Hand-over after the visit to a maker of hospital X-ray rooms, who sells to heart clinics.

They want a biplane X-ray angiography system: powered C-arms that film the heart from two sides at once, with the catheter table and monitors. They order 30 a year, each for one clinic. It is a premium product, and reliability ranks above price.

**Views.** Both beams cross at the heart.
- First beam: ±90° from side to side and ±40° toward head and feet, at 8°/s or faster.
- Second beam: from 30° off upright to level, and ±40° toward head and feet, at 5°/s or faster. For single-plane work it must park at least 2 m away along the table.
- Each image face comes within 150 mm of the crossing point and draws back to 400 mm. It needs a clear circle of 180 mm.

**Patient.** Up to 150 kg. The beams must reach the first 1,050 mm of the table top. The top floats 200 mm sideways by hand. The pad goes down to 900 mm or lower and travels 350 mm.

**Safety.** An image face that touches someone must stop the drives at no more than 100 N. Moving arms leave 100 mm for a foot. Without power, staff must be able to draw the patient out.

**Fits.**
- Ceiling steelwork 3,012 mm above the floor, with cable ducts in floor and ceiling.
- Bought 9-inch image intensifiers, and tubes with collimators of 40 kg each. A 15 kg film changer may clip on each intensifier.
- 75 kV plugs to IEC 60526, and accessory rail 25 × 10 to EN ISO 19054.
- Four 17-inch monitors and two angle displays.
- Generators and amplifiers stand in the customer's cabinets: 90 V DC for 3,350 W of motors, and 24 V for controls.

At most 2.5 t without cabinets. Surfaces are wiped down daily, and contrast fluid gets spilled.

We are a machine-building shop that works in small runs. Thirty a year will not pay for hard moulds, and two fitters must be able to assemble a room.

## Design

**Where the beams cross**

1. **Isocentre 1,050 mm above the floor.** With the pad about 930 mm high, the heart lies on the crossing point. The lift then has room both ways.

2. **The first C runs beside its beam.** An arc in the beam's own plane must pass behind the tube, whose cover ends 885 mm from the isocentre. With 130 mm of arc depth it reaches 1,015 mm and leaves 35 mm over the floor. So the arc, 1,000 mm in outer radius, stands 482 mm to the side, and tube and intensifier hang beside it. The tube's lowest corner is now its beam, at √(408² + 830²) = 925 mm, which leaves 125 mm. The price is an off-centre weight that the rotation must hold.

3. **The second arc hangs from the ceiling.** A second floor stand would take the operator's place at the table. The lateral arc has an inner radius of 1,340 mm, so it passes outside the first intensifier, whose far corner reaches 1,212 mm when drawn back. It travels 3,000 mm on rails. These run over the floor stand, so parking is one programmed move in which the pedestal yields by 35°.

**Turning a weight that is not balanced**

4. **One crossed-roller ring, 160 × 295 × 35, serves all three swivels.** Its open centre passes the cables. On the pedestal, about 189 kg at 1.9 m, 66 kg at 1.4 m and 165 kg at 0.65 m tip it with 5.5 kN m; a full slide and the sideways offset bring that to about 6.4. That is 4 × 6,400 / (12 × 0.184) = 11.6 kN on the worst M10 screw, which is on the inner ring. The ring's catalogue moment must be confirmed against this.

5. **The frontal rotation gets its own gears.** I estimate 1,950 N m from the offset C, still to be tested. The gearmotor's 650 N m times 5 gives 3,250 N m before gear losses, and the axis is rated at 2,400. The swivels' pair (module 4, 25 wide) would see 4.5 × 13,300 / (25 × 4) = 600 MPa at the tooth root before load factors. Module 5, 50 wide, brings it to 203 MPa. The two swivels lift nothing, so 220 N m times 5 suits their 1,050 N m.

6. **The arm is a hollow aluminium casting, and a steel box stem carries the holder.** The casting is offset, rounded and carries cables inside, which would take many welded pieces. The stem, 180 × 120 × 8, sees 3,300 N m / 176 cm³ = 19 MPa.

**Sliding an arc whose centre is the patient**

7. **Rollers and a belt.** No shaft can stand at the isocentre. Each arc carries two hardened races between eight load rollers and four side rollers. A rack would need teeth cut to two large radii; a toothed belt lies on any arc's back.
   - Frontal: arc and races ask at most 66 kg × 9.81 × 0.78 m = 505 N m. Tube and intensifier partly balance, and the remainder is to be weighed. The drive is rated at 1,600 N m.
   - Lateral: 2,400 N m on 1.47 m is 1.63 kN of belt pull. What this arc asks with its tube and intensifier is still to be worked out.

**Near the patient's skin**

8. **Screw-driven intensifiers.** The moving unit weighs about 82 kg with a film changer, so 0.8 kN upright. The 2.3 N m gearmotor on a Tr20 × 4 screw gives about 1.2 kN. The screw locks itself, and a key winds it back without power.

9. **The whole face is the guard.** It floats on three springs of 0.62 N/mm each and opens a switch after 2 mm. Allowing 10 mm to halt, the force is 3 × 0.62 × 25 + 23 N of weight = 70 N. A safety edge feels sideways touches.

**A patient 1.8 m out from the lift**

10. **Lift, then two hand floats.** At full reach the patient alone gives 150 × 9.81 × 1.83 = 2,690 N m. With the top I allow 3,100 N m, or 10.3 kN on each lift block at 150 mm spacing. A ball screw 32 × 5 is rated to lift 9 kN. The top is a bought carbon-fibre and foam board. Its brakes hold only with current, so it slides free when power fails.

**Cables that must bend**

11. **75 kV cables run unbroken in 62 mm hoses.** Ceiling loops have a middle radius of 190 mm, which leaves a 17 mm cable 181 mm, over ten diameters. A bought link chain inside the hose stops tighter bends. The stands' and the table's other circuits enter through connectors, and a junction board in each feeds its limit switches and switches its brakes. The stands' control box has two outlets of 15 mm bore: its 14 mm cable fills one, and the leads to the second box and the brakes leave by the other.

**Making thirty a year**

- Plates: S235, cut by laser and drilled in jigs. Ring recess and gearmotor pilot are milled after welding, so the gear centres hold.
- Arcs, ceiling rails and control boxes: 6061 extrusions. The arcs are rolled soft, then aged.
- Offset arm: A356, sand-cast round one core, with 1.5° draft.
- Large covers: ABS, vacuum-formed over cheap tools with 3° draft. Plain ones are bent steel sheet.
- Gears and shafts: C45. Gears are hobbed and hardened.
- Bought: rings, nine gearmotors, rollers, belts, profile rails, screws and all imaging parts.

**Assembly and service**

1. Anchor the floor stand; fit its rings, gears and motors, then the head's hood, then the offset arm and stem.
2. Build its holder round the arc: one cheek, the arc, the other cheek. Mount intensifier, cameras and tube.
3. Bolt up ceiling ties and rails, and run the carriage in from one end with its drives on.
4. Hang the lateral holder, and build up its arc and imaging parts in the same way.
5. Build the table upward; hang the monitors.
6. Pull in the 75 kV cables from the tube end, then align both beams and close the covers.

The floor stand's two swivel gearmotors are bolted from their own side. The pedestal's comes out with the C-arm in place. The rotation's needs the head's hood off, and that closes round the neck, so the offset arm must come off first. The ceiling one has 78 mm of height above it and needs about 95 to lift out with its pinion; that is still to be solved.

**Check against the brief**

- First beam, side to side: met, ±110°.
- First beam, head and feet: **missed in one corner**. The slide gives ±45°, but the floor zone bars cranial tilts over 34° between about LAO 10° and 60°. The arc's foot must be cut 5° shorter, which holds the caudal tilt to the 40° asked and moves that limit to 39°; for the last degree the floor zone must shrink from 120 to 110 mm. The tube arm, its hose and the arc's stop go by that end, and are then to be laid out again.
- Second beam, upright to level: **missed by about 3°**. The slide covers 15° to 105° off upright, but at 15° the tube's cover hangs only 16 mm over the floor. Keeping 120 mm there stops the beam at about 33°. Collision zones narrow this further where stands or table would meet. Where the lateral hose would touch the frontal C, they stop the beam at 60 − 20 = 40°, **a miss of 10°**. The tube must stand 25 mm nearer the isocentre, which lifts its cover by 25 × cos 30° = 22 mm; its room beside the frontal C is then to be worked out again.
- Second beam, head and feet: **missed away from level**. The swivel turns ±45° about the vertical, which is a full tilt only with the beam level; at 33° off upright it gives 23°. The swivel must turn ±60°: with the slide moving too, 40° of tilt at 30° off upright, as seen along the table, takes atan(tan 40° / sin 30°) = 59° of it. Toward the head, that turn runs the lateral arc into the holder of an upright first C, whose corner reaches √(1,250² + 625²) = 1,398 mm, past the arc's 1,340; how far the first C must tilt aside, and how much slack the hose needs, is still open.
- Speeds at 3,000 rpm: met by ratio. First beam 11.2 and 9.9°/s; second 6.7 and 12°/s.
- Parking: met for distance, 2,515 mm; **missed for the hose**, one loop of which rubs on the carriage cover. It must be led clear, by a hose track farther out or a longer last loop; which of them is to be worked out with the carriage parked. The move itself is then to be tested.
- Image face: met, the guard's front travels from 95 to 445 mm. The clear circle is 208 mm, so the guard crops the edge of the 9-inch field.
- Patient of 150 kg: lift guides met, 10.3 kN being a fifth of a block's static rating; the patient takes 1.5 of the lift's 9 kN, and the moving table is to be weighed against the rest; the board's end sag, estimated at 7 mm, to be tested.
- Reach 1,210 mm, sideways float 240 mm: met.
- Pad: met, 796 mm at its lowest, 390 mm of travel.
- Touch force: 70 N on the face by calculation, where the drive halts within 10 mm. At full speed the pedestal swivel would move the face of a level beam at over 300 mm/s and need more, so the controller holds it to 3°/s. The face then moves at 1,900 × 3 × π / 180 = 99 mm/s, which leaves the drive 0.1 s to halt. That halt and the side edge are to be tested.
- Film changer: **missed**. Its 15 kg is allowed for, but how it clips on past the guard is still to be designed. It must carry a touch guard of its own, wired into the face guard's loop.
- Foot room: met, 125 mm under the frontal tube and 117 mm under the frontal holder at the end of the rotation; with tilt, and under the lateral tube, the controller keeps 120 mm, or 110 mm under the frontal arc once it is shortened.
- Power failure: met by the free floats.
- Supply: motors met, 3,350 W at 90 V; controls met, at 24 V. The monitors also need 100 V AC at 4 A, and the tubes need oil coolers in the cabinets; the customer must be asked for both.
- Ceiling height: met, the rails' top at 2,962 mm and 50 mm of ties make 3,012.
- Ducts: met, with openings of 200 and 100 mm over the floor duct and 168 mm square under the ceiling duct.
- Accessory rail and displays: met, 25 × 10 mm; four monitors and two angle displays.
- 75 kV plugs: fit not shown; the tubes' sockets, drawn with a 36.5 mm bore, must be compared with IEC 60526 before release.
- Mass: estimated at 2.0 to 2.2 t, to be weighed.
- Wiping and spills: the table has a sealed lid and foam seals; to be tested.
- Two fitters: to be tried on the first room, with a hoist for the arcs.
- Reliability: not shown; the life of rings, rollers, belts and flexed 75 kV cables must be worked out before release, then proved by an endurance run.
- Cost: not costed.

One more weak spot: the lateral hose can touch the frontal C when that arc slides 20° or more toward upright, so the controller's zones include it. That costs the second beam part of its range, so the hose must be led clear there too; how is still open.

The model that follows doesn't have these changes yet: the shorter frontal arc, the lateral tube nearer the isocentre, the ±60° swivel, the parked hose led clear, the lateral hose led clear of the frontal C, the film changer's clip and guard, and the room to lift out the ceiling gearmotor. Its release waits for all of them.

design.py (build123d, millimetres) builds the pieces and their assembly, and ends with product, the parts list, where each made piece names the folder of its shop programs. Part 1 of 8:

FILE: design.py
"""Biplane X-ray angiography system: floor stand with an offset C-arm, ceiling stand with the lateral arc, catheter table and monitor bank."""

import functools
import itertools
import math
from contextlib import contextmanager

from build123d import *


# ---- Sizes: the room. X runs along the table toward the feet; the isocentre stands over the origin.
ISOCENTRE = 1050
RAO, LAO = 30, 60  # tilt of the frontal and of the lateral beam from upright
CEILING = 3012
WALL, DRAFT, SKIRT = 3, 3, 6
TIER_BLEND, SEAM = 5, 1  # where two tiers of a cover meet, and between two covers
SHEET = 1.5  # steel covers
EDGE_BREAK = 0.3  # on cut edges that a hand meets
PLATE = 20  # bearing seats, holder cheeks and trucks
PLAY, SIDE_PLAY, SLOT_PLAY = 0.03, 0.2, 0.5  # between a roller and its track: where it bears, sideways, and over it in an extruded slot
STRIP = (20, 3)  # steel running strip in an aluminium slot
STRIP_HOLE = 13  # wide for its M10 screws, which stand 4 m apart
PITCH = {3: 0.5, 4: 0.7, 5: 0.8, 6: 1, 8: 1.25, 10: 1.5, 12: 1.75, 16: 1.5, 22: 1.5}  # tapped sizes; M16 is the fine thread of track rollers, M22 that of panel devices
FINE_PITCH = 1  # M10 x 1 of the side rollers, and M12 x 1 of the limit switches, IEC 60947-5-2
DOWEL_GRIP, DOWEL_PLAY = 0.02, 0.02  # reamed holes: a dowel is pressed into one piece and slips into the other
SLEEVED_STOP = (20, 20, 12)  # steel pin in a polyurethane sleeve: diameter, height, length of its M10 stud
CLEAR = {3: 3.4, 4: 4.5, 5: 5.5, 6: 6.6, 8: 9, 10: 11, 12: 13.5, 16: 17.5}
CAP_HEAD = {3: 5.5, 4: 7, 5: 8.5, 6: 10, 8: 13, 10: 16, 12: 18, 16: 24}  # ISO 4762
HEX_KEY = {3: 2.5, 4: 3, 5: 4, 6: 5, 8: 6, 10: 8, 12: 10, 16: 14}
HOSE = 62  # cable hoses; they are zipped round their leads
# Both 75 kV cables are pulled in first, from the tube's end, through the bare holes: the generator's straight plug beside a cable needs 73. The split grommets go in last.
HOSE_GROMMET, LEAD_GROMMET, CORD_GROMMET = (80, HOSE + 1, 6), (40, 34, 5), (20, 15, 4)  # hole, bore and wall
HOSE_CLAMP, HOSE_CLAMP_RISE, HOSE_CLAMP_STUD = (74, 24), 50, 12  # outside diameter and width; from its seat to the hose's middle; its M8 stud
HV_CABLE, OIL_LINE, STATOR_LEAD = 17, 12, 10  # what each tube's hose holds: two, two and one
HV_BEND, HOSE_BEND, LINE_BEND = 105, 115, 38  # radii at rest: of a 75 kV cable, of a tube's leads together, and of an oil line or stator lead
LOOP_BEND = 190  # radius of the ceiling's loops, which the drives flex; they are drawn as arcs and straights
# Along these loops the hoses are lined with a bend restrictor: split links that lock at a radius of 180

# ---- Slewing drive, shared by pedestal swivel, frontal rotation and lateral swivel
RING_BORE, RING_OD, RING_WIDTH, RING_ROLLERS = 160, 295, 35, 227.5  # crossed roller ring 160 x 295 x 35
RING_INNER_BOLTS, RING_OUTER_BOLTS, RING_BOLT_COUNT, RING_SINK = 184, 270, 12, 10.8
RING_SEAT_HOLE = 240  # the seat touches the outer ring only
RING_RECESS, RING_PLAY, PILOT_PLAY, NECK_RECESS = 3, 0.08, 0.05, 1  # milled after welding: they face and centre the ring, the gearmotor and the head
HUB_FLANGE, HUB_FLANGE_T, HUB_BORE, HUB_SPIGOT = 212, 9, 130, 8
SLEW_MODULE, SLEW_TEETH, SLEW_PINION_TEETH, SLEW_FACE = 4, 90, 18, 25
SLEW_CENTRES = SLEW_MODULE * (SLEW_TEETH + SLEW_PINION_TEETH) / 2
# The frontal rotation holds the offset C against its weight, and has a heavier pair: the gear's rim reaches back over the dog and its stops
ROTATION_MODULE, ROTATION_TEETH, ROTATION_PINION_TEETH, ROTATION_FACE = 5, 85, 17, 50
ROTATION_RIM_BORE, ROTATION_RIM_FILLET = 358, 2
ROTATION_ROOT, ROTATION_PINION_ROOT = 1.5, 1.9  # the hob rounds the teeth's roots
ROTATION_CENTRES = ROTATION_MODULE * (ROTATION_TEETH + ROTATION_PINION_TEETH) / 2
RING_TOP = RING_WIDTH - RING_RECESS
SLEW_GEAR_Z = RING_TOP + HUB_FLANGE_T
NECK, HANGER_SPACER = 25, 20
SLEW_STACK = SLEW_GEAR_Z + SLEW_FACE + NECK  # from the seat to the link that turns
DOG, DOG_R = (22, 50, 25), 162  # the dog under the gear covers a limit switch at each end of the range, then meets its twin on the seat
DOG_HALF, SLEW_TRIP, SLEW_OVERRUN = math.degrees(math.atan2(DOG[1] / 2, DOG_R - DOG[0] / 2)), 1.5, 4  # switch and stop lie so far beyond the range
BACKLASH = 0.25
SWITCH_LENGTH, SWITCH_GAP = 60, 2

# ---- Worm gearmotors with brake and encoder: half the box, its thickness, worm offset, motor diameter and length, screw pattern and size, pilot
BIG_MOTOR = dict(half=72, thick=103, worm=63, d=80, length=240, screws=(45, 45), size=8, pilot=90, journal=45, grip=103, bolt=120)  # bolted through from its back
SMALL_MOTOR = dict(half=50, thick=78, worm=40, d=76, length=205, screws=(40, 30), size=6, pilot=40, journal=28)
# The frontal rotation lifts the offset C and its holder, up to 1950 N m: a planetary gearmotor in line, bolted by its flange
ROTATION_MOTOR = dict(half=71, thick=160, body=136, d=80, length=250, screws=(58, 58), size=10, pilot=110, journal=45, grip=14, bolt=30)
BIG_SHAFT, BIG_KEY = 35, (10, 3.3)  # key width and height over the shaft, DIN 6885
SMALL_SHAFT, SMALL_KEY = 18, (6, 2.8)
KEY_PLAY, STUB_KEY_PLAY, SHAFT_PLAY = 0.14, 0.18, 0.02  # keys slide in their ways, so that the bore alone centres a hub or a screw's end
PINION_OVER = 2  # the slewing pinion stands proud of its gear on both sides
END_WASHER = 3
BEARING_GRIP = 0.02  # ball bearings are pressed into N7 seats
COVER_WASHER = {4: (4.3, 12, 1), 6: (6.4, 18, 1.6)}  # ISO 7093, under every screw head that bears on plastic

# ---- Pedestal
PEDESTAL_X = -1900
PLINTH = (890, 720, 103)
FLOOR_PLATE = (850, 680, 20)  # levelled on shims and grouted
PEDESTAL_HALF, PEDESTAL_SIDE, PEDESTAL_CORNER = 325, 280, 25
PEDESTAL_COVER_Z = (105, 765)
COLUMN_T, COLUMN_SIDE, COLUMN_FLANGE = 8, 230, 100
COLUMN_FACE = PEDESTAL_HALF - SHEET - 20
SWIVEL_Z = 737  # face of the swivel's seat
SWIVEL_SEAT = (612, 490)
BAND, BAND_TOP = (640, 550, 58), 820
HEAD_Z = SWIVEL_Z + SLEW_STACK - NECK_RECESS
HEAD_TOP, HEAD_BOTTOM = 1370, 826
HEAD_SLOPE = ((-120, HEAD_TOP), (-PEDESTAL_HALF, 1160))
HEAD_CAP_DEPTH, HEAD_CAP_EDGE = 30, 20
GUSSET_Y, GUSSET_T, GUSSET_BACK = 225, 12, -280
GUSSET_TOP = HEAD_TOP - SHEET - 30
ROTATION_RING_AT, ROTATION_PINION_AT = 60, 54
SWIVEL_RANGE, ROTATION_RANGE = (-90, 90), (-110 - RAO, 110 - RAO)

# ---- Offset arm: a hollow casting from the rotation ring to the frontal holder
ARM_BACK = -1562
ARM_RADIUS, ARM_END, ARM_THICK, ARM_EDGE, ARM_DRAFT = 150, 640, 197, 22, 1.5
ARM_WALL, ARM_BOSS, ARM_PAD = 13, 3, 18
ARM_GATE = (64, 22)  # pad on its end where the metal runs in
ARM_MOUTH, ARM_CAP, ARM_CAP_SCREWS, ARM_DUCT = 208, 244, 228, 100
ARM_PAD_HALF, ARM_PAD_SCREWS = (125, 118), (108, 92)
ARM_HOSE_AT, ARM_CLAMP_OFF, ARM_CLAMP_TURN = 305, 130, 40  # where the leads leave the arm for the arc; how far from there their hose is clamped, and its slant
ROTATION_SEAT_X = ARM_BACK - SLEW_STACK - PEDESTAL_X

# ---- Arcs: one extrusion, rolled to two radii; angles count from the middle of the holder
ARC_DEPTH, ARC_HALF = 130, 72
ARC_VOID = [(30, -11), (40, -50), (65, -58), (65, -88), (40, -97), (32, -123)]  # half the hollow, (across, below the back)
FRONTAL_R, FRONTAL_SPAN = 1000, (-61, 61)
HOLDER_LEAN = 50  # the frontal holder stands so far up from the rotation axis: the arc then ends high, and swings clear of the floor
BED_AT = HOLDER_LEAN - 90  # where the frontal beam passes its arc
LATERAL_R, LATERAL_SPAN = 1470, (-72, 72)
ARC_RANGE, ARC_TRIP, ARC_OVERRUN = (-45, 45), 0.5, 1.5  # switch and stop lie so far beyond the range
RACE_HIGH, RACE_WIDE, RACE_OUT = 16, 50, 95  # the bright rails: each lies in an open rebate, flush with the arc's back
RACE_SCREW_AT, RACE_SCREW_PITCH = 60, 100  # M10, class 10.9; the worst roller load, 8.5 kN, pulls one with 24 kN against 30 of preload
BELT_WIDE, BELT_T, BELT_PROUD, BELT_SHORT = 75, 2.7, 0.3, 15  # AT5
BELT_GROOVE = BELT_T - BELT_PROUD
CLAMP, CLAMP_FROM_END, CLAMP_SCREWS = (70, 128, 8), 55, (25, 54)
END_SCREWS = [(w, u) for w in (-48, 48) for u in (-30, -110)]  # M12 in the corners of the section
END_PLATE_HALF = 96
SENSOR_DEPTH, LIMIT_CAM, LIMIT_CAM_SCREWS = -49, (70, 20, 4), 22  # a steel cam on the flank keeps each limit switch open right up to the stop
ARC_STOP_DEPTH = -46
ARC_CABLE_HOLE, LATERAL_INLET, LATERAL_OUTLET = 40, 27, -68.5
LATERAL_CLAMP_AT, ARC_CLAMP_ASIDE, ARC_CLAMP_TURN = 34, 52, -18  # each hose ends in a clamp, which takes its pull; this one points at the inlet
TERMINAL_BOX, TERMINAL_BOX_AT, TERMINAL_POST = (280, 140, 55), 48, 60  # inside the lateral arc
SOCKET_PLATE = (22, 126, 114)  # on that box: from where to where along it, and its width

# ---- Holders under their covers
CHEEK_IN = 98
ROLLER_D, ROLLER_W, ROLLER_NECK = 35, 18, 2
SIDE_ROLLER_D, SIDE_ROLLER_W, SIDE_ROLLER_NECK = 26, 12, 1
CHEEK_EDGE, HOLDER_EDGE = -68, -85  # inner edges of cheek and cover, from the arc's back
HOLDER_DEPTH, HOLDER_ROUND = 151, 26
MOUTH_TRIM, MOUTH_TRIM_GAP = (224, 20, 3), 11  # black strip over each mouth of a holder, and how far it stays off the arc's back
GUARD_T, GUARD_GAP, GUARD_PAST, GUARD_EDGE, GUARD_SCREW_DEPTH = 20, 1.5, 34, -74, -54  # guards fill the slot beside the flank and shut the rollers' nips
HOOD_SCREW, TIE_DOWEL = 27, (12, 40)
TIE_PLATE_T, TIE_PLATE_DOWEL = 40, (20, 40)  # the frontal C hangs from the edges of this one plate
PULLEY_D, PULLEY_BORE, PULLEY_KEY, TOOTH_GAP = 80, 25, (8, 3.3), 0.3
IDLER_D, IDLER_AXLE, IDLER_THROW, BIGHT_GAP = 50, 25, 2, 0.2
ROLLER_COLLAR, ROLLER_THROW, ROLLER_STUD, ROLLER_WASHER, ROLLER_NUT = 20, 1, 32.5, (17, 30, 3), 8  # KRVE 35
PULLEY_JOURNAL, PULLEY_BEARING = 20, (20, 47, 14)  # 6204
SPUR_MODULE, SPUR_TEETH, SPUR_PINION_TEETH, SPUR_FACE, SPUR_GAP = 2.5, 80, 44, 18, 2
SPUR_CENTRES = SPUR_MODULE * (SPUR_TEETH + SPUR_PINION_TEETH) / 2
FRONTAL_BACK = -ARM_BACK - ARM_THICK - ARM_PAD  # from the isocentre to the face that carries each holder or its stem
LATERAL_BACK = 1650
STEM = (180, 120, 8)  # box section from the offset arm up to the frontal holder; 3300 N m bend it with 20 MPa
FRONTAL_HOLDER = dict(r=FRONTAL_R, plate=Pos(210, 1138) * Rot(0, 0, 90), rollers=10.5, side=6.3, switch=4, gearbox=55, turn=180, ties=(-54, -18, 18, 54), dowels=80, guard=(1.5, 8.3),
                      tie=(12, 40), dowel=TIE_PLATE_DOWEL, posts=[(-150, 1100), (175, 1090), (175, 1195)], hands=(1, -1))  # its cheeks and covers are a left and a right one
LATERAL_HOLDER = dict(r=LATERAL_R, plate=Pos(0, LATERAL_BACK - PLATE / 2), rollers=19, side=15, switch=11, gearbox=167, turn=180, ties=(-250, -130, 130, 250), dowels=190, guard=(5, 17),
                      tie=(10, 35), dowel=TIE_DOWEL, posts=[(-400, 1470), (400, 1470), (190, 1570)], hands=(1, 1))
FRONTAL_CHEEK = [(-236, 1020, 20), (-165, 1160, 60), (-10, 1238, 100), (236, 1238, 16), (236, 1020, 20)]  # from end to end over the back
FRONTAL_COVER = [(-268, 1010, 60), (-190, 1175, 80), (-15, 1258, 120), (260, 1258, 40), (268, 1010, 60)]
LATERAL_CHEEK = [(300, LATERAL_BACK + 6, 10), (328, 1592, 60), (455, 1505, 60), (548, 1395, 30)]  # the right half, from the back to the inner edge
LATERAL_COVER = [(325, 1673, 40), (355, 1612, 70), (490, 1527, 160), (604, 1400, 90)]
BACK_PLATE_HALF, TIE_PLATE_HALF, HANGER_HALF, HANGER_DISC = 132, 100, 290, 236

# ---- Intensifier and its slide; z runs along the beam, from the face or, on the bed, from the isocentre
FACE_RANGE, FRONTAL_FACE, LATERAL_FACE = (120, 470), 420, 325
CONTACT_RING, CONTACT_BORE, CONTACT_T, CONTACT_SCREWS = 256, 208, 32, 240
# Ring, grid and pad float on the intensifier's flange as one guard: 50 N at most, anywhere on it, push it in, and 2 mm open a switch.
FLANGE_Z, CONTACT_STROKE, CONTACT_LIP = 25, 15, (226, 3)  # the lip is the guard's stop, and keeps room for the leads
CONTACT_BACK = FLANGE_Z - CONTACT_STROKE - CONTACT_LIP[1]
CONTACT_FRONT = CONTACT_BACK - CONTACT_T
CONTACT_PAD, CONTACT_SKIRT, PAD_END_AT = 15, (135.5, 138.5, 29), -62  # the edge round the ring gives 11 sideways; its lip runs in under the cover
SHOULDER_SCREW, CONTACT_POCKET = (6, 25, 9.5), 11  # ISO 7379: shoulder, its length, and that of its M5 thread
GUARD_SPRING = dict(wire=0.9, outer=10, active_coils=14, free_length=48, fitted_length=35)
GUARD_SWITCH, GUARD_PLUNGER = (10.9, 28), 4.5
GRID_D, GRID_T = 220, 3  # 9 inch field
INTENSIFIER_R, BULKHEAD_Z, BULKHEAD_R, CARRIER_T = 134, 360, 140, 10
# housing rows: z, half width, near side, bed side, corner radius
HOUSING_ROWS = [(27, 144, -144, 144, 134), (130, 182, -182, 182, 170), (330, 182, -182, 182, 170), (630, 128, -128, 172, 40), (730, 128, -122, 172, 40)]
HOUSING_EDGE = 18
PORT_Z, PORT_X, PORT_D = 490, 176, 90
PORT_SEAL = (150, 130, 3)  # black rubber behind each camera
MOUNT_D, MOUNT_LONG, MOUNT_GROOVE, MOUNT_KEY = 72, 14, (66, 7), (8, 4)  # cameras and collimators: a keyed spigot, held by set screws in its groove
MOUNT_KEY_PLAY = 0.15  # on each side of the key
DISTRIBUTOR_HALF, DISTRIBUTOR_TOP = 72, 570
SLIDE_PLATE_Y, SLIDE_PLATE_Z, SLIDE_PLATE_HALF = 200, (350, 620), 88
SLIDE_BLOCKS, SLIDE_RAIL_X, SLIDE_NUT_Z, SLIDE_NUT = (400, 570), 62, 590, (48, 48, 50)
BED_BACK, BED_HALF, BED_LIP, BED_WALL, BED_TROUGH, BED_FLOOR, BED_Z = 270, 98, 203, 6, 34, 8, (465, 1095)
LEAD_Y, LEAD_D, LEAD_PITCH, LEAD_BEARING = 228, 20, 4, (15, 32, 9)  # Tr20 x 4 in 6002 bearings
BUFFER_T, BED_CAP_T, SCREW_BLOCK_T = 10, 12, 20
SCREW_BLOCK_TOP = FACE_RANGE[0] + SLIDE_NUT_Z - SLIDE_NUT[2] / 2 - BUFFER_T
SLIDE_MOTOR, RELEASE_ROD = (52, 170), (15, -8, 8)  # the rod that frees its brake by hand: where it stands off the axis, and its diameter
BRACKET, BRACKET_Z, BRACKET_REACH = (160, 80, 5), 825, 140  # box section from the bed to the frontal arc; it lies inside the arc, and so passes under the holder
BRACKET_PLATE, BRACKET_PLATE_Z = (184, 12), (772, 960)
BRACKET_SADDLE, BRACKET_SADDLE_HALF, BRACKET_SCREW_AT, BRACKET_SCREW_ASIDE = (100, 25), 9, 7.5, 52  # height and thickness; angles; across the arc
ARC_OFFSET = BED_BACK + BRACKET_REACH + ARC_HALF  # the frontal arc runs beside its beam
BED_SCREW_X, BED_SCREW_Z = 22, (825, 940)
HANGER_ARM_FOOT, HANGER_ARM_BEND = 795, 15  # from the lateral arc's end down the back of its bed
RAIL_20 = dict(size=20, pitch=60, wide=20, high=17.5, waist=14.6, screw=5, sink=8.5, top=30, gap=4.6, block=(77.5, 44), holes=(36, 32), deep=6)
RAIL_25 = dict(size=25, pitch=60, wide=23, high=22, waist=16.6, screw=6, sink=9, top=40, gap=5.5, block=(84, 48), holes=(35, 35), deep=8)
RAIL_30 = dict(size=30, pitch=80, wide=28, high=26, waist=20, screw=8, sink=12, top=45, gap=6, block=(98, 60), holes=(40, 40), deep=12)
SLIDE_RAIL, TABLE_RAIL, LIFT_RAIL, BLOCK_WASHER = 620, 580, 640, (5.3, 10, 1)

# ---- X-ray tubes; the focus is the origin, for covers and arms the isocentre, and the beam runs along +z
FRONTAL_FOCUS, LATERAL_FOCUS = 770, 900
TUBE_D, TUBE_HALF, TUBE_PAD, TUBE_PORT = 160, 182, 90, 85
TUBE_SEAT = (200, 160, 15)
HORN_D, HORN_X, HORN_Y, HORN_Z = 64, 145, (-105, 10), 112  # the 75 kV sockets, IEC 60526, lie beside the collimator and open toward the foot
HV_THREAD, HV_PIN, HV_PLUG = 48, (36, 95), (56, 100, 31)  # ring nut; the plug's pin; across the nut, and the height and reach of the angled outlet
FRONTAL_PLUG_TURNS, LATERAL_PLUG_TURNS = (1, 179), (-5, -90)  # each plug faces its cable
OIL_PORT_X, TUBE_CLAMP_Y = 112, 215
COLLIMATOR, SNOUT, WINDOW_Z = (200, 200, 290), 140, 335
COLLIMATOR_CAP, COLLIMATOR_CAP_H, BEAM_WINDOW = 220, 12, 112
TUBE_COVER_DEPTH = 200
FRONTAL_BODY = [(-130, -885, 45), (175, -885, 45), (175, -446, 45), (-130, -446, 45)]  # cover outlines: (across, along the beam, radius)
FRONTAL_NOSE, FRONTAL_NOSE_DEPTH = [(-272, -875, 22), (-40, -875, 22), (-40, -452, 22), (-158, -452, 30), (-252, -568, 30), (-272, -720, 60)], 116
FRONTAL_BOSS, FRONTAL_BOSS_DEPTH = 156, 225
SHOULDER = (140, 210)  # the covers slope in toward the window: half width there, and over what length
PILOT_LAMP_AT = (66, 107)  # beside the frontal window; it is lit while the tube radiates
GRILLE, GRILLE_Y, GRILLE_Z, VENT = (172, 140, 3), -255, -790, (30, 116, 52)  # three slots: width, length, pitch
TUBE_ARM, TUBE_ARM_START, TUBE_ARM_Y = (160, 80, 5), (-6, -100), 315  # box section; its middle on the arc's end, and beside the tube
TUBE_ARM_ROOT, TUBE_ARM_DUCT = -168, -95  # inner edge of its root plate, and the leads' way into the arc
TUBE_ARM_BEAM, TUBE_ARM_FACE, BOX_CAP_T = (100, 120, 5), 408, 3
TUBE_ARM_CLAMPS_AT, TUBE_ARM_CLAMP_TURNS, TUBE_ARM_INLET_AT = (200, 560), (30, 20), 310  # its hose
LATERAL_BODY = [(-290, -1008, 45), (128, -1008, 45), (128, -576, 45), (-205, -576, 45), (-300, -740, 60)]
LATERAL_BACK_BOX, LATERAL_BACK_DEPTH = [(-422, -1046, 28), (85, -1050, 50), (150, -1000, 50), (150, -845, 28), (-422, -845, 28)], 123
LATERAL_NECK, LATERAL_NECK_DEPTH = [(-502, -1022, 20), (-380, -1022, 20), (-380, -875, 20), (-502, -875, 20)], 62
LATERAL_BOSS, LATERAL_BOSS_AT, LATERAL_BOSS_DEPTH = 124, (-335, -868), 158
SPINE_T, EXTENSION_DEPTH, EXTENSION_ROOT = 20, 113, 1240
EXTENSION_ROOT_T = 25  # the tube unit's 560 N m bends it with 37 MPa
TUBE_HOSE, EXTENSION_HOSE = (-190, -915), (-730, -900)  # where the tube's hose goes in, on the far side
EXTENSION = [(-505, -1032, 26), (-505, -850, 26), (-610, -812, 120), (-800, -808, 500), (-1108, -680, 26), (-1140, -725, 26), (-1062, -880, 60), (-1020, -985, 40), (-900, -1032, 120)]
SPINE = [(-895, -1008, 60), (-200, -1005, 100), (-105, -970, 0), (-105, -830, 0), (-190, -830, 60), (-300, -893, 60), (-520, -893, 100), (-640, -850, 100)]

# ---- Ceiling rails and carriage
RAIL_MIDDLE, RAIL_LENGTH, RAIL_Z, RAIL_WIDE, RAIL_GAP = -1015, 4330, (2872, 2962), 60, 3
TRUCK_FACES = (940, -520)
TRUCK_HALF, TRUCK_Z, TRUCK_ROLLERS = 380, (2770, 2936), 345
# Eccentric rollers, 820 apart on a steel strip, hold the carriage square: the drive's 1100 N load each with 1.24 kN, 400 MPa. Each is set by 1 either way
GUIDE_X, GUIDE_Z, GUIDE_PLAY = 410, 2946, 0.1
GUIDE_LUG_X, GUIDE_LUG_Z = (320, 432), GUIDE_Z - ROLLER_W / 2 - ROLLER_NECK - PLATE / 2
RAIL_SLOT_Z, RAIL_SLOT_DEEP, RAIL_SCREW_IN = 2905, 22, 41
RAIL_STOP, RAIL_STOP_Z = (60, 44, 25), 2936
RAIL_CLEAT, RAIL_JAW, RAIL_CAP_T = (40, 20, 34), (5, 3.5), 5  # beside each tie a jaw, of that thickness and lap, sets the rails' gauge
TIE, TIE_PITCH, TIE_COUNT, TIE_Y = (80, 50, 8), 650, 7, (-700, 1200)
TRAVEL = 3000
TRAVEL_RANGE = (RAIL_MIDDLE - TRAVEL / 2, RAIL_MIDDLE + TRAVEL / 2)
# The parking run is one move of two axes. Both intensifiers draw back, the frontal beam stands upright and the lateral one level; the floor stand then
# yields while the ceiling stand passes over it, and comes back to the patient. The stands keep 100 apart. Its stations, as (ceiling travel, pedestal swivel):
PARKING_RUN = [(-400, -5), (-1050, -35), (-1520, -35), (-1950, 0), (TRAVEL_RANGE[0], 0)]
TRAVEL_DRIVE_X, TRAVEL_SWITCH_X, TRAVEL_OVERRUN = -100, 115, 20  # a limit switch runs off each end of the rack, and bars that way only, before the buffers are met
TRAVEL_RACK, RACK_FLANGE, RACK_SLOT = (TRAVEL + 2 * (TRAVEL_SWITCH_X - TRAVEL_OVERRUN), 16, 14), (32, 6), 9  # module 2
CARRIAGE_SEAT, CARRIAGE_BEAM, CARRIAGE_BEAM_X = (620, 600), (80, 100, 6), 270
LATERAL_SEAT_Z = ISOCENTRE + LATERAL_BACK + HANGER_SPACER + SLEW_STACK
LATERAL_SWIVEL_RANGE = (-45, 45)
CARRIAGE_COVER_HALF, CARRIAGE_COVER_Y, CARRIAGE_COVER_Z, CARRIAGE_WALL = 410, (-690, 1060), (2727, 2858), 4
TRACK_Y, TRACK_X, TRACK, TRACK_SLOT = 1160, (-3180, -150), (44, 47, 6), 14
RUNNERS, RUNNER_EYE, RUNNER_WHEEL, RUNNER_WHEELBASE = (-2545, -1750, -950), (38, 2795), 32, 80
FESTOON_CROWN, FESTOON_END_BEND, FESTOON_END_SAG = 300, 270, 410  # between the corners of each crown and bottom; radius of the first and the last loop; the last one's sag
RUNNER_SADDLE = (60, 4)  # under each hose: its angle and thickness
PARKED_BAY = 520  # beside the parked carriage the runners swivel, and the loops coil between them
HOSE_BOX, HOSE_BOX_X, HOSE_BOX_OUTLET, HOSE_BOX_ASIDE, HOSE_BOX_FLOOR = (180, 180, 264), -3420, 38, 43.5, 6
HOSE_BOX_FLANGE, HOSE_BOX_ANCHORS, HOSE_BOX_HATCH, HOSE_BOX_LID = 260, 110, 130, 150
STOP_D, STOP_H = 20, 20  # rubber buffers

# ---- Table; x counts from the middle of its base
TABLE_X, TABLE_HALF, TABLE_BASE_TOP, TABLE_CORNER = 1370, 210, 552, 14
TABLE_FLOOR_X, TABLE_FLOOR_HALF, TABLE_FLOOR_T = (-205, 490), 197, 15
STILE, STILE_X = 20, 190
TABLE_SIDE = TABLE_FLOOR_HALF + 15 + SHEET
DECK_T, DECK_WINDOW = 3, (160, 171)
CONSOLE = [(TABLE_HALF + 1, 470), (340, 470), (500, 282), (500, 2)]
CONSOLE_PANEL, CONSOLE_PANEL_T = (205, 320), 5
LIFT_RANGE = (-135, 255)  # the pad lies 796 to 1186 above the floor
# The post rises through the saddle, so that the blocks stand 150 apart: 3100 N m at full float load each with 10.3 kN, a fifth of its static rating
LIFT_POST, LIFT_POST_TOP, LIFT_POST_GROUND, LIFT_RAIL_Y, LIFT_RAIL_Z, LIFT_BLOCKS = (100, 250, 10), 658, 0.4, 84, 337, (202, 352)
LIFT_COLUMN_T, LIFT_COLUMN_DEEP, LIFT_COLUMN_BOTTOM = 10, 130, 158
LIFT_X, LIFT_D, LIFT_LEAD, LIFT_NUT, THRUST_Z, THRUST_COLLAR = 70, 32, 5, 70, 104, (25, 44, 4)  # ball screw 32 x 5; a washer widens its shoulder on the 51205
THRUST_BORE = 25  # bore of the shaft washer
THRUST_OD = 47  # outside diameter of the housing washer
THRUST_H = 15  # height
THRUST_HB = 27  # bore of the housing washer, clear of the shaft
THRUST_R = 0.6  # smallest corner radius of the washers
THRUST_BALL = 8.731  # ball diameter
THRUST_N = 11  # balls
BEARING_PLATE, BEARING_PLATE_BOLTS = (64, 170, 15), (18, 70)  # it is locked on the screw between the 51205 and a nut, and bolted down
LOCK_NUT, LOCK_NUT_ROOM, SLIDING_WASHER, END_PLAY = (38, 9), (46, 13), (26, 44, 1.5), 0.1  # KMK 5, its recess, and the washer that takes a pull on the screw
THRUST_SEAT_Z = THRUST_Z + PLATE + BEARING_PLATE[2]
LIFT_SHOULDER = THRUST_SEAT_Z + THRUST_H + THRUST_COLLAR[2]
LIFT_NUT_Z = LIFT_SHOULDER + BUFFER_T - LIFT_RANGE[0]
LIFT_SCREW_TOP = LIFT_NUT_Z + LIFT_NUT + LIFT_RANGE[1] + BUFFER_T
THRUST_LEG_Y, THRUST_LEG_T = 88, 20
SLEEVE_HALF, SLEEVE_SIDE, SLEEVE_Z, SLEEVE_CORNER = 155, 165, (270, 717), 10
WIPER, WIPER_SQUEEZE, WIPER_TAB = (17, 6), 0.3, 10  # closed-cell seal on the deck, round the sleeve: width and thickness
LIFT_COLUMN_HALF = SLEEVE_SIDE - SHEET - 30
SCALE, SCALE_X, SCALE_TICKS = (44, 420, 1), 16, 20
SADDLE_X, SADDLE_HALF, SADDLE_Z, SADDLE_T = (-270, 380), 320, 744, 15
SADDLE_COVER_X, SADDLE_COVER_HALF, SADDLE_COVER_Z = (-292, 410), 380, (691, 756)
LID_OVER, LID_DEPTH, LID_LAP = 8, 20, 15  # a lid, sealed on the saddle, sheds spills outside the cover and clear of the base
CURB_T, CURB_X = 10, (-175, 135)  # with the stiffeners, two curbs wall in the openings of the saddle
SADDLE_STEP = (240, 25)  # over the base the cover is shallower, from where and by how much: with the table right down, fingers keep 25 mm
SAFETY_STRIP, SAFETY_STRIP_AT = (340, 36, 3), (186, 194, 275)  # under that cover, they stop the lift's way down at a hand's touch
STIFFENER, STIFFENER_X, STIFFENER_Y = (25, 30), (-190, 290), 152
CROSS_RAILS, CROSS_BLOCKS, CROSS_RANGE = (-220, 320), 125, (-120, 120)
CROSS_X, CROSS_HALF, CROSS_T = (-500, 365), 270, 12
CROSS_STOP, CROSS_STOP_X = (20, 40), 190
CROSS_Z = SADDLE_Z + SADDLE_T + RAIL_25["top"]
FRAME_Z = CROSS_Z + CROSS_T
FRAME_HALF, FRAME_HIGH, FRAME_WIDE, FRAME_FOOT, FRAME_DECK_T, FRAME_END_T = 250, 72, 34, (30, 10), 3, 6
TOP_ROLLERS, FLOAT_RANGE = (-150, 390), (-640, 1060)  # the beam reaches the first 1210 of the board
PATIENT_X = -1190  # the patient's centre of mass
FRAME_X = tuple(x + end + side * (ROLLER_D / 2 + STOP_H) for x, end, side in zip(TOP_ROLLERS, FLOAT_RANGE, (-1, 1)))
BRAKE_D, BRAKE_H, BRAKE_STUD, BRAKE_PITCH = 60, 10, 12, 70
SKIRT_X, SKIRT_IN, SKIRT_OUT, SKIRT_Z, SKIRT_WALLS, SKIRT_CAP_T = (-825, 430), FRAME_HALF + RAIL_GAP, 300, 826, (20, 8), 4
BOARD_Z, BOARD_T, PAD_T = FRAME_Z + FRAME_HIGH + FRAME_DECK_T + BRAKE_H, 25, 10
BOARD_HEAD, BOARD_NECK, BOARD_NARROW, BOARD_WIDE = (-1940, 140), -1620, 225, 289
SIDE_RAIL, SIDE_RAIL_Z, SIDE_RAIL_POSTS = (10, 25), 845, (-775, -400, 5, 380)  # accessory rail 25 x 10, EN ISO 19054
CONTROL_Y, CONTROL_Z, CONTROL_TOP = (-420, -318), (803, 908), 6
STAND_BOX_X, TABLE_BOX_X, HAND_SWITCH_X = (-355, 70), (80, 327), -600
JOYSTICKS_X, STOP_BUTTON_X, TABLE_BUTTON_X, KEYPAD, KEYPADS_X = (-278, 42), -192, 298, (170, 70, 4), (-75, 180)
SOCKETS_X, SOCKETS_Z, SOCKET_BLOCK_AT = -92, (85, 142, 200, 258), (30, 238)
CONTROL_THREAD = 32  # the lowest socket takes the control boxes' 30 cores: supply 2, earth 1, stop 4, joysticks 6, keypads 14, button 2, brakes 1
TERMINAL_STRIP, TERMINAL_STRIP_AT = (160, 16, 14), (-110, -358)  # on the floor of the stands' control box
JOYSTICK_PEG = (3, 4, 17)  # it sets the joystick's axes square to the table: diameter, length, and how far off the middle
LEAD_GUARD_Z, LEAD_GUARD_T = (110, 310), 3  # a wall between the sleeve and the sockets' leads
FOOT_SWITCH_AT = (730, -400)

# ---- Monitors; x counts from the left side of their frame
MONITOR_AT, MONITOR_TURN = (1520, 500), -8
MONITOR, SCREEN = (412, 400, 410), (378, 322)
RACK_WIDE, RACK_DEEP, RACK_SIDE_T, SHELVES, RACK_TOP = 856, 420, 3, (1232, 1672), 2135
DISPLAY = (325, 228, 145)
GRIP_D, GRIP_Z, GRIP_OUT = 25, 1186, 85
RACK_PIVOT = (RACK_WIDE / 2, 200)
BOOM, BOOM_TURN, BOOM_SIDE_T, BOOM_BEAM = 520, -52, 8, (100, 120, 4)
PIVOT_TUBE, PIVOT_COLLAR, PIVOT_D, PIVOT_HUB, PIVOT_BUSH = (80, 5, 245), 25, 50, (100, 170), (55, 63, 40, 2)
PIVOT_DOWEL, PIVOT_STOP_R, PIVOT_RANGE = (8, 24), 42, (-90, 90)
TRUNK, BEND_SLEEVE, P_CLIP = 13, (18, 40), (15, 2, 16)  # the monitors' cable; hole and length of its sleeve in each cap; its clips: width, thickness, reach
CEILING_DISC, DRUM, DRUM_Z = (400, 12), 500, 2778.5

# ---- Junction board, one in each stand and in the table
BOARD, BOARD_HOLES, BOARD_POST = (110, 80, 1.6), (100, 70), 10


# ---- Drawing aids. A "spot" is a Location on a face with +z pointing out of it: it places a hole, and the screw that goes into it.
WAYS = {"+x": (0, 90, 0), "-x": (0, -90, 0), "+y": (-90, 0, 0), "-y": (90, 0, 0), "+z": (0, 0, 0), "-z": (180, 0, 0)}
BELOW, ABOVE = (Align.CENTER, Align.CENTER, Align.MAX), (Align.CENTER, Align.CENTER, Align.MIN)
FLIP = Rot(0, 180, 0)


def both(value, middle=0):
    return (middle - value, middle + value)


def spots(way, xs, ys, zs):
    """Spots that face one way, at every crossing of the given coordinates."""
    lists = [v if isinstance(v, (tuple, list)) else [v] for v in (xs, ys, zs)]
    return [Location(point, WAYS[way]) for point in itertools.product(*lists)]


def spots_on(points, z):
    return [Pos(x, y, z) for x, y in points]


def bolt_circle(d, count, z, start=0):
    return [Rot(0, 0, start + 360 * k / count) * Pos(d / 2, 0, z) for k in range(count)]


def row(count, pitch, middle=0):
    return [middle + (k - (count - 1) / 2) * pitch for k in range(count)]


def raised(places, height):
    return [place * Pos(0, 0, height) for place in places]


def reversed_at(places, depth):
    """The same holes as seen from the far side of a wall of that thickness."""
    return [place * Pos(0, 0, -depth) * Rot(180, 0, 0) for place in places]


def within(frame, places):
    return [frame * place for place in places]


def polar(r, angle):
    """A point of an arc: the angle counts from +y toward +x."""
    return (r * math.sin(math.radians(angle)), r * math.cos(math.radians(angle)))


def on_arc(r, angle, z=0, way="+z"):
    return Rot(0, 0, -angle) * Location((0, r, z), WAYS[way])


def arc_angle(length, r):
    return math.degrees(length / r)


def outline(points, plane=Plane.XY):
    """A face from corners (x, y) or (x, y, radius)."""
    corners, ends = [Vector(p[0], p[1]) for p in points], []
    for k, corner in enumerate(corners):
        r = points[k][2] if len(points[k]) > 2 else 0
        back, on = (corners[k - 1] - corner).normalized(), (corners[(k + 1) % len(corners)] - corner).normalized()
        half = math.radians(back.get_angle(on)) / 2
        run = r / math.tan(half)
        ends.append((corner + back * run, corner + (back + on).normalized() * (r / math.sin(half) - r) if r else None, corner + on * run))
    edges = []
    for (start, middle, end), following in zip(ends, ends[1:] + ends[:1]):
        if middle is not None:
            edges.append(Edge.make_three_point_arc(start, middle, end))
        edges.append(Edge.make_line(end, following[0]))
    face = Face(Wire(edges))
    return plane * (face if face.normal_at().Z > 0 else -face)


def oblong(xs, ys, r=0):
    return [(xs[0], ys[0], r), (xs[1], ys[0], r), (xs[1], ys[1], r), (xs[0], ys[1], r)]


def symmetric(right):
    return [*right, *((-p[0], *p[1:]) for p in reversed(right))]


def inset(points, amount):
    """The outline moved inward, its radii following."""
    corners = [Vector(p[0], p[1]) for p in points]
    hand = math.copysign(1, sum(a.cross(b).Z for a, b in zip(corners, corners[1:] + corners[:1])))
    moved = []
    for k, corner in enumerate(corners):
        before, after = (corner - corners[k - 1]).normalized(), (corners[(k + 1) % len(corners)] - corner).normalized()
        inward = Vector(-before.Y - after.Y, before.X + after.X) * (hand / (1 + before.dot(after)))
        point = corner + inward * amount
        moved.append((point.X, point.Y, points[k][2] - amount * hand * math.copysign(1, before.cross(after).Z)))
    return moved


def break_edges(sheet, t, size):
    """Chamfers a sheet's cut edges on both of its sides; a size of 0 leaves it as it is cut."""
    cut = [face for face in sheet.faces() if 2 * face.area < 1.01 * t * sum(edge.length for edge in face.edges())]
    sides = {edge for face in sheet.faces() if face not in cut for edge in face.edges()}
    if size:
        chamfer([edge for face in cut for edge in face.edges() if edge in sides], size)


def break_ends(part, axis):
    """Chamfers the edges of both faces that are cut square to an axis."""
    ends = part.faces().filter_by(axis).sort_by(axis)
    chamfer(ends[0].edges() + ends[-1].edges(), EDGE_BREAK)


def folded(path, t, r):
    """The section of a bent sheet: path is its outside, turning left; a point may bring its own inner radius."""
    corners, outer, inner = [Vector(p[0], p[1]) for p in path], [], []
    for k, corner in enumerate(corners):
        before = (corner - corners[k - 1]).normalized() if k else (corners[1] - corner).normalized()
        after = (corners[k + 1] - corner).normalized() if k < len(path) - 1 else before
        point = corner + Vector(-before.Y - after.Y, before.X + after.X) * (t / (1 + before.dot(after)))
        bend = path[k][2] if len(path[k]) > 2 else r
        radii = (0, 0) if k in (0, len(path) - 1) else (bend + t, bend) if before.cross(after).Z > 0 else (bend, bend + t)
        outer.append((corner.X, corner.Y, radii[0]))
        inner.append((point.X, point.Y, radii[1]))
    return outer + inner[::-1]


def hollow_edge(r, angle, run, corner):
    """The inner edge of a holder, from right to left: an arc about the isocentre with a straight at each end."""
    x, y = polar(r, angle)
    end = (x + run * math.cos(math.radians(angle)), y - run * math.sin(math.radians(angle)), corner)
    return [end, (0, r / math.cos(math.radians(angle)), r), (-end[0], end[1], corner)]


def holder_outline(back, r, angle, run, corner):
    return [*back, *hollow_edge(r, angle, run, corner)]


def over_the_back(right):
    return [*((-x, y, radius) for x, y, radius in reversed(right)), *right]


def slab(points, plane, thickness, mode=Mode.ADD):
    """Extrudes an outline from a plane, along its normal."""
    extrude(outline(points, plane), amount=abs(thickness), dir=plane.z_dir * math.copysign(1, thickness), mode=mode)


def block(xs, ys, zs, mode=Mode.ADD):
    with Locations((sum(xs) / 2, sum(ys) / 2, sum(zs) / 2)):
        Box(abs(xs[1] - xs[0]), abs(ys[1] - ys[0]), abs(zs[1] - zs[0]), mode=mode)


def boss(places, d, height):
    with Locations(*places):
        Cylinder(d / 2, height, align=ABOVE)


def drill(places, d, deep):
    with Locations(*places):
        Cylinder(d / 2, deep, align=BELOW, mode=Mode.SUBTRACT)


def clear(places, size, deep):
    drill(places, CLEAR[size], deep)


def countersink(places, size, deep, over=0):
    """For ISO 10642 heads; on a curved face the cone runs on over it."""
    clear(places, size, deep)
    with Locations(*raised(places, over)):
        Cone(CLEAR[size] / 2, 1.12 * size + over, 1.12 * size + over - CLEAR[size] / 2, align=BELOW, mode=Mode.SUBTRACT)


def dimple(places, d, deep):
    """A blind hole with the drill's point."""
    drill(places, d, deep)
    with Locations(*raised(places, -deep)):
        Cone(0, d / 2, 0.3 * d, align=BELOW, mode=Mode.SUBTRACT)


def tap(places, size, deep, blind=False, pitch=None):
    """A thread, drawn at its major diameter; a blind one has the tap drill's hole and point under it."""
    drill(places, size, deep)
    if blind:
        pitch = pitch or PITCH[size]
        dimple(places, round(size - pitch, 1), deep + 3 * pitch)


def lead_in(places, d, size=0.5):
    with Locations(*places):
        Cone(d / 2, d / 2 + size, size, align=BELOW, mode=Mode.SUBTRACT)


def dowel_seats(places, dowel):
    """Each dowel is pressed in to half its length."""
    dimple(places, dowel[0] - DOWEL_GRIP, dowel[1] / 2 + 3)


def turned(points):
    """Revolves an outline (radius, z) about z."""
    revolve(outline(points, Plane.XZ), Axis.Z)


def keyway(bore, key, zs, mode=Mode.SUBTRACT):
    block((0, bore / 2 + key[1]), both(key[0] / 2), zs, mode)


def box_section(size, plane, length):
    """Rectangular hollow section (width, height, wall) on a plane."""
    wide, high, wall = size
    slab(oblong(both(wide / 2), both(high / 2), 2 * wall), plane, length)
    slab(oblong(both(wide / 2 - wall), both(high / 2 - wall), wall), plane, length, Mode.SUBTRACT)


def between(start, end, across):
    """The frame of a member that runs along its z from one spot to another, its width as near to across as may be."""
    way = (end.position - start.position).normalized()
    return Location(Plane(start.position, Vector(across) - way * way.dot(Vector(across)), way))


def mitred(size, ends):
    """A hollow section along z, sawn to two spots that face each other."""
    over = 2 * max(size)
    box_section(size, Plane.XY.offset(-over), ends[1].position.Z + 2 * over)
    for end in ends:
        split(bisect_by=Plane(end))

def gear_face(module, teeth, root_round=0):
    """Involute spur gear, 20 degrees, with a tooth on +x."""
    pitch, pressure = module * teeth / 2, math.radians(20)
    base, root, tip = pitch * math.cos(pressure), pitch - 1.25 * module, pitch + module

    def flank(r, middle, side):
        roll, foot = math.acos(min(base / r, 1)), 0.06 * module / root * (r < base)  # the hob leaves the foot a little wider
        half = (math.pi * module / 2 - BACKLASH / 2) / (2 * pitch) + math.tan(pressure) - pressure - math.tan(roll) + roll + foot
        return Vector(r * math.cos(middle + side * half), r * math.sin(middle + side * half))

    edges, low = [], max(base, root)
    for k in range(teeth):
        middle, step = 2 * math.pi * k / teeth, 2 * math.pi / teeth
        for side in (-1, 1):
            edges.append(Edge.make_three_point_arc(*(flank(r, middle, side) for r in (low, (low + tip) / 2, tip))))
            if base > root:
                edges.append(Edge.make_line(flank(root, middle, side), flank(base, middle, side)))
        edges.append(Edge.make_three_point_arc(flank(tip, middle, -1), flank(tip, middle, 0), flank(tip, middle, 1)))
        edges.append(Edge.make_three_point_arc(flank(root, middle, 1), flank(root, middle + step / 2, 0), flank(root, middle + step, -1)))
    face = Face(Wire(edges))
    return face.fillet_2d(root_round, [corner for corner in face.vertices() if math.hypot(corner.X, corner.Y) < root + 0.01]) if root_round else face


def tub(points, depth, edge, wall=0, shoulder=None):
    """The outside of a formed cover, or with wall the room in it: open toward -z, drafted, rounded at the crown.
    shoulder: (y, height there, y at which the slope reaches the crown)."""
    lean = math.tan(math.radians(DRAFT))
    with BuildPart() as form:
        loft([outline(inset(points, wall + z * lean), Plane.XY.offset(z)) for z in (-SKIRT, depth - wall)], ruled=True)
        if shoulder:
            normal = Vector(0, depth - shoulder[1], shoulder[0] - shoulder[2]).normalized()
            split(bisect_by=Plane(Vector(0, shoulder[0], shoulder[1]) - normal * wall, z_dir=normal), keep=Keep.BOTTOM)
        crown = form.faces().filter_by(lambda face: face.normal_at().Z > 0.5)
        fillet(set(crown.edges()), edge - wall)
    return form.part


def dome(d, at, depth, edge, wall=0):
    """A round tub."""
    lean = math.tan(math.radians(DRAFT))
    with BuildPart() as form:
        with Locations((*at, -SKIRT)):
            Cone(d / 2 - wall + SKIRT * lean, d / 2 - wall - (depth - wall) * lean, depth - wall + SKIRT, align=ABOVE)
        fillet(form.edges().group_by(Axis.Z)[-1], edge - wall)
    return form.part


def skin(form, wall=WALL):
    """A formed cover, trimmed at its rim: form(wall) gives its outside and its room."""
    add(form(0))
    add(form(wall), mode=Mode.SUBTRACT)
    split(bisect_by=Plane.XY.offset(SEAM / 2))


def mirrored(piece):
    with BuildPart() as part:
        add(piece.mirror(Plane.YZ))
    return part.part


# ---- Standard parts
def make_cap_screw(size, length):
    with BuildPart() as screw:
        Cylinder(CAP_HEAD[size] / 2, size, align=ABOVE)
        Cylinder(size / 2, length, align=BELOW)
        with BuildSketch(Plane.XY.offset(size)):
            RegularPolygon(HEX_KEY[size] / 2, 6, major_radius=False)
        extrude(amount=-0.55 * size, mode=Mode.SUBTRACT)
    return screw.part


def make_button_screw(size, length):
    with BuildPart() as screw:
        turned([(0, -length), (size / 2, -length), (size / 2, 0), (0.875 * size, 0), (0.875 * size, 0.1 * size), (0.65 * size, 0.38 * size), (0.4 * size, 0.55 * size), (0, 0.55 * size)])
        with BuildSketch(Plane.XY.offset(0.55 * size)):
            RegularPolygon(0.31 * size, 6, major_radius=False)
        extrude(amount=-0.35 * size, mode=Mode.SUBTRACT)
    return screw.part


def make_countersunk_screw(size, length):
    with BuildPart() as screw:
        turned([(0, -length), (size / 2, -length), (size / 2, -0.62 * size), (1.12 * size, 0), (0, 0)])
        with BuildSketch():
            RegularPolygon(0.31 * size, 6, major_radius=False)
        extrude(amount=-0.4 * size, mode=Mode.SUBTRACT)
    return screw.part


def make_set_screw(size, length):
    with BuildPart() as screw:
        turned([(0, -length), (0.4 * size, -length), (size / 2, 0.1 * size - length), (size / 2, 0), (0, 0)])
        with BuildSketch():
            RegularPolygon(size / 4, 6, major_radius=False)
        extrude(amount=-size / 2, mode=Mode.SUBTRACT)
    return screw.part


def make_washer(size):
    bore, outside, t = size
    with BuildPart() as washer:
        Cylinder(outside / 2, t, align=ABOVE)
        drill([Pos(0, 0, t)], bore, t)
    return washer.part


STUD = {3: 6, 6: 8}
POST_THREAD = {3: 7, 6: 13}


def make_post(size, length):
    """Male-female hexagon spacer, standing on z = 0."""
    with BuildPart() as post:
        with BuildSketch():
            RegularPolygon(CAP_HEAD[size] / 2, 6, major_radius=False)
        extrude(amount=length)
        Cylinder(size / 2, STUD[size], align=BELOW)
        drill([Pos(0, 0, length)], size, POST_THREAD[size])
    return post.part


def make_buffer(height):
    """Rubber buffer with an M6 stud."""
    with BuildPart() as buffer:
        Cylinder(STOP_D / 2, height, align=ABOVE)
        Cylinder(3, STUD[6], align=BELOW)
    return buffer.part


def make_dowel(dowel):
    """Its middle is the origin."""
    d, length = dowel
    with BuildPart() as pin:
        Cylinder(d / 2, length)
        chamfer(pin.edges().filter_by(GeomType.CIRCLE), 0.8)
    return pin.part


def make_sleeved_stop():
    d, high, stud = SLEEVED_STOP
    with BuildPart() as stop:
        turned([(0, -stud), (5, -stud), (5, 0), (d / 2, 0), (d / 2, high, 1.5), (0, high)])
        with BuildSketch(Plane.XY.offset(high)):
            RegularPolygon(3, 6, major_radius=False)
        extrude(amount=-6, mode=Mode.SUBTRACT)
    return stop.part


def clamp_ring(frame):
    """A lined ring of two halves round a hose, which runs along the frame's z."""
    d, wide = HOSE_CLAMP
    with Locations(frame):
        Cylinder(d / 2, wide)
        Cylinder(HOSE / 2 + 0.5, wide, mode=Mode.SUBTRACT)


def make_hose_clamp():
    """It stands on z = 0, and the hose runs along x."""
    with BuildPart() as clamp:
        Cylinder(4, HOSE_CLAMP_STUD, align=BELOW)
        boss([Pos()], 16, HOSE_CLAMP_RISE - HOSE / 2 - 2)
        clamp_ring(Location((0, 0, HOSE_CLAMP_RISE), WAYS["+x"]))
    return clamp.part


def make_grommet(size, slit=0):
    """Push-in rubber bush; its flange lies on z = 0."""
    hole, bore, wall = size[0] / 2, size[1] / 2, size[2]
    with BuildPart() as grommet:
        turned([(bore, -wall), (hole, -wall), (hole, 0), (hole + 2.5, 0), (hole + 2.5, 2, 1), (bore, 2, 1)])
        if slit:
            block((0, hole + 3), both(slit / 2), (-wall, 2), Mode.SUBTRACT)
    return grommet.part


def make_blind_grommet():
    with BuildPart() as grommet:
        add(make_grommet(HOSE_GROMMET))
        boss([Pos()], HOSE_GROMMET[0], 2)
    return grommet.part


def make_limit_switch():
    """M12 inductive switch; its sensing face is the origin."""
    with BuildPart() as switch:
        Cylinder(6, SWITCH_LENGTH - 8, align=BELOW)
        Cylinder(4.5, SWITCH_LENGTH, align=BELOW)
    return switch.part


def make_bearing_ring(size, inner):
    bore, outside, wide = size
    middle = bore + 0.32 * (outside - bore)
    with BuildPart() as ring:
        Cylinder((middle if inner else outside) / 2, wide, align=ABOVE)
        Cylinder((bore if inner else middle + 0.4) / 2, wide, align=ABOVE, mode=Mode.SUBTRACT)
    return ring.part


def make_key(key, length):
    """DIN 6885 A, lying along z, its underside at x = 0."""
    with BuildPart() as part:
        with BuildSketch(Plane.YZ):
            SlotOverall(length, key[0], rotation=90)
        extrude(amount=KEY_HIGH[key[0]])
    return part.part


def make_square_key(key, length):
    """DIN 6885 B."""
    with BuildPart() as part:
        block((0, KEY_HIGH[key[0]]), both(key[0] / 2), both(length / 2))
    return part.part


KEY_HIGH, KEY_SUNK = {6: 6, 8: 7}, {6: 3.5, 8: 4}


def make_roller(d, wide, neck, stud):
    """Stud-type track roller; its neck seats on z = 0."""
    with BuildPart() as roller:
        turned([(0, -18), (stud / 2, -18), (stud / 2, 0), (0.34 * d, 0), (0.34 * d, neck), (d / 2, neck, 0.6), (d / 2, neck + wide, 0.6), (0, neck + wide)])
        with BuildSketch(Plane.XY.offset(neck + wide)):
            RegularPolygon(3, 6, major_radius=False)
        extrude(amount=-6, mode=Mode.SUBTRACT)
    return roller.part


def make_load_roller():
    return make_roller(ROLLER_D, ROLLER_W, ROLLER_NECK, 16)


def make_eccentric_roller():
    """KRVE 35: turning its collar in the hole takes up the play."""
    with BuildPart() as roller:
        with Locations((ROLLER_THROW, 0, 0)):
            add(make_load_roller())
            Cylinder(8, ROLLER_STUD, align=BELOW)
        Cylinder(ROLLER_COLLAR / 2 - 0.02, 14, align=BELOW)
    return roller.part


def make_roller_nut():
    with BuildPart() as nut:
        with BuildSketch():
            RegularPolygon(12, 6, major_radius=False)
            Circle(8, mode=Mode.SUBTRACT)
        extrude(amount=ROLLER_NUT)
    return nut.part


def make_side_roller():
    return make_roller(SIDE_ROLLER_D, SIDE_ROLLER_W, SIDE_ROLLER_NECK, 10)


def rail_section(rail, play=0):
    wide, waist, high = rail["wide"] / 2 + play, rail["waist"] / 2 + play, rail["high"]
    return symmetric([(wide, -play), (wide, 0.45 * high), (waist, 0.58 * high), (waist, 0.68 * high), (wide, 0.8 * high), (wide, high + play)])


def rail_screws(rail, length):
    return spots("+z", row((length - 40) // rail["pitch"] + 1, rail["pitch"]), 0, rail["high"] - rail["sink"])


def block_screws(rail):
    return spots("+z", both(rail["holes"][0] / 2), both(rail["holes"][1] / 2), rail["top"])


def make_profile_rail(rail, length):
    with BuildPart() as bar:
        slab(rail_section(rail), Plane.YZ.offset(-length / 2), length)
        drill(rail_screws(rail, length), rail["screw"] + 1, rail["high"])
        drill(raised(rail_screws(rail, length), rail["sink"]), CAP_HEAD[rail["screw"]] + 1, rail["sink"])
    return bar.part


def make_rail_block(rail):
    long, wide = rail["block"]
    with BuildPart() as carriage:
        block(both(0.34 * long), both(wide / 2), (rail["gap"], rail["top"]))
        block(both(long / 2), both(wide / 2 - 0.7), (rail["gap"], rail["top"] - 1.5))  # end caps with wipers
        slab(rail_section(rail, 0.05), Plane.YZ.offset(-long / 2), long, Mode.SUBTRACT)
        tap(block_screws(rail), rail["screw"], rail["deep"])
    return carriage.part


def gearbox_screws(motor):
    return spots("+z", both(motor["screws"][0]), both(motor["screws"][1]), 0)


def motor_plug(motor):
    return (motor["half"] + motor["length"] - 50, motor["worm"], -motor["thick"] / 2 - motor["d"] / 2 - 6)


def make_gearmotor_case(motor):
    """Worm gearbox under z = 0, with motor, spring brake and encoder along +x."""
    half, thick, worm, d, length = (motor[word] for word in ("half", "thick", "worm", "d", "length"))
    nose = spots("+x", half, worm, -thick / 2)
    with BuildPart() as case:
        slab(oblong(both(half), (-half, worm + 0.62 * half), 12), Plane.XY, -thick)
        boss([Pos()], motor["pilot"], 4)
        boss(nose, d - 22, 20)
        boss(raised(nose, 12), d, 0.58 * length)  # motor
        boss(nose, d - 8, 0.86 * length)  # brake
        boss(nose, d - 20, length)  # encoder
        with Locations(motor_plug(motor)):
            Box(34, 30, 12, align=ABOVE)  # keyed plug
        drill([Pos(0, 0, 4)], motor["journal"] + 0.1, thick - 6)
        if "grip" in motor:
            clear(gearbox_screws(motor), motor["size"], thick)
        else:
            tap(gearbox_screws(motor), motor["size"], 2.5 * motor["size"])
    return case.part


ROTATION_PLUG = (ROTATION_MOTOR["d"] / 2 + 12, 0, 50 - ROTATION_MOTOR["thick"] - ROTATION_MOTOR["length"])


def make_rotation_gearmotor():
    """Flange, gearbox, motor, two spring brakes and encoder, in line under z = 0."""
    half, thick, body, d, length, grip = (ROTATION_MOTOR[word] for word in ("half", "thick", "body", "d", "length", "grip"))
    nose = spots("-z", 0, 0, -thick)
    with BuildPart() as case:
        slab(oblong(both(half), both(half), 10), Plane.XY, -grip)
        boss([Pos()], ROTATION_MOTOR["pilot"], 10)
        boss(spots("-z", 0, 0, 0), body, thick)
        boss(nose, d, 0.85 * length)
        boss(nose, d - 20, length)
        block((d / 2 - 5, ROTATION_PLUG[0]), both(15), both(17, ROTATION_PLUG[2]))  # keyed plug
        drill([Pos(0, 0, 10)], ROTATION_MOTOR["journal"] + 0.1, BIG_MOTOR["thick"])
        clear(gearbox_screws(ROTATION_MOTOR), ROTATION_MOTOR["size"], grip)
    return case.part


def make_gearmotor_shaft(motor, d, key, shoulder, length, screw):
    with BuildPart() as shaft:
        boss([Pos(0, 0, 10.1 - motor["thick"])], motor["journal"], shoulder + motor["thick"] - 10.1)
        boss([Pos(0, 0, shoulder)], d - SHAFT_PLAY, length - 0.5)
        keyway(d - 0.4, (key[0] - KEY_PLAY, key[1]), (shoulder + 1, shoulder + length - 1), Mode.ADD)
        tap([Pos(0, 0, shoulder + length - 0.5)], screw, 2.5 * screw)
    return shaft.part


def make_big_gearmotor():
    return make_gearmotor_case(BIG_MOTOR)


def make_big_gearmotor_shaft():
    return make_gearmotor_shaft(BIG_MOTOR, BIG_SHAFT, BIG_KEY, PLATE + SLEW_GEAR_Z - PINION_OVER, SLEW_FACE + 2 * PINION_OVER, 8)


def make_rotation_gearmotor_shaft():
    return make_gearmotor_shaft(BIG_MOTOR, BIG_SHAFT, BIG_KEY, PLATE + SLEW_GEAR_Z + SLEW_FACE - ROTATION_FACE - PINION_OVER, ROTATION_FACE + 2 * PINION_OVER, 8)


def make_small_gearmotor():
    return make_gearmotor_case(SMALL_MOTOR)


def make_small_gearmotor_shaft():
    return make_gearmotor_shaft(SMALL_MOTOR, SMALL_SHAFT, SMALL_KEY, PLATE + SPUR_GAP, SPUR_FACE, 6)


def gearbox_seat(frame, motor):
    """Pilot and screw holes of a gearmotor that lies under a plate."""
    drill([frame * Pos(0, 0, PLATE)], motor["pilot"] + 0.4, PLATE)
    countersink(within(frame, raised(gearbox_screws(motor), PLATE)), motor["size"], PLATE)


def make_end_washer(d, screw):
    with BuildPart() as washer:
        Cylinder(d / 2, END_WASHER, align=ABOVE)
        clear([Pos(0, 0, END_WASHER)], screw, END_WASHER)
    return washer.part


def make_large_end_washer():
    return make_end_washer(48, 8)


def make_small_end_washer():
    return make_end_washer(30, 6)


BOARD_SCREWS = spots("+z", both(BOARD_HOLES[0] / 2), both(BOARD_HOLES[1] / 2), 0)
CONNECTOR_SCREWS, CONNECTOR_HIGH = spots("+z", both(55), 0, 0), 48
EARTH_STUD = Pos(74, 0, 0)  # beside each connector, left bare of paint
CONNECTOR_TAPS = [*CONNECTOR_SCREWS, EARTH_STUD]
SUPPLY_PLUG, STOP_PLUG, COMMAND_PLUG, SIGNAL_PLUG = (-49, 20), (-49, -6), (48, -8), (48, 13)  # the first pin of each of the board's plugs
BRAKE_PLUGS, LIMIT_PLUGS = [(x, -34) for x in row(4, 21, -4.5)], [(x, 34) for x in row(6, 13, -2.5)]


def make_junction_board():
    with BuildPart() as board:
        block(both(BOARD[0] / 2), both(BOARD[1] / 2), (0, BOARD[2]))
        drill(raised(BOARD_SCREWS, BOARD[2]), 3.2, BOARD[2])
    return board.part


SOCKET_HOLE, SOCKET_LENGTH = 22.5, 24
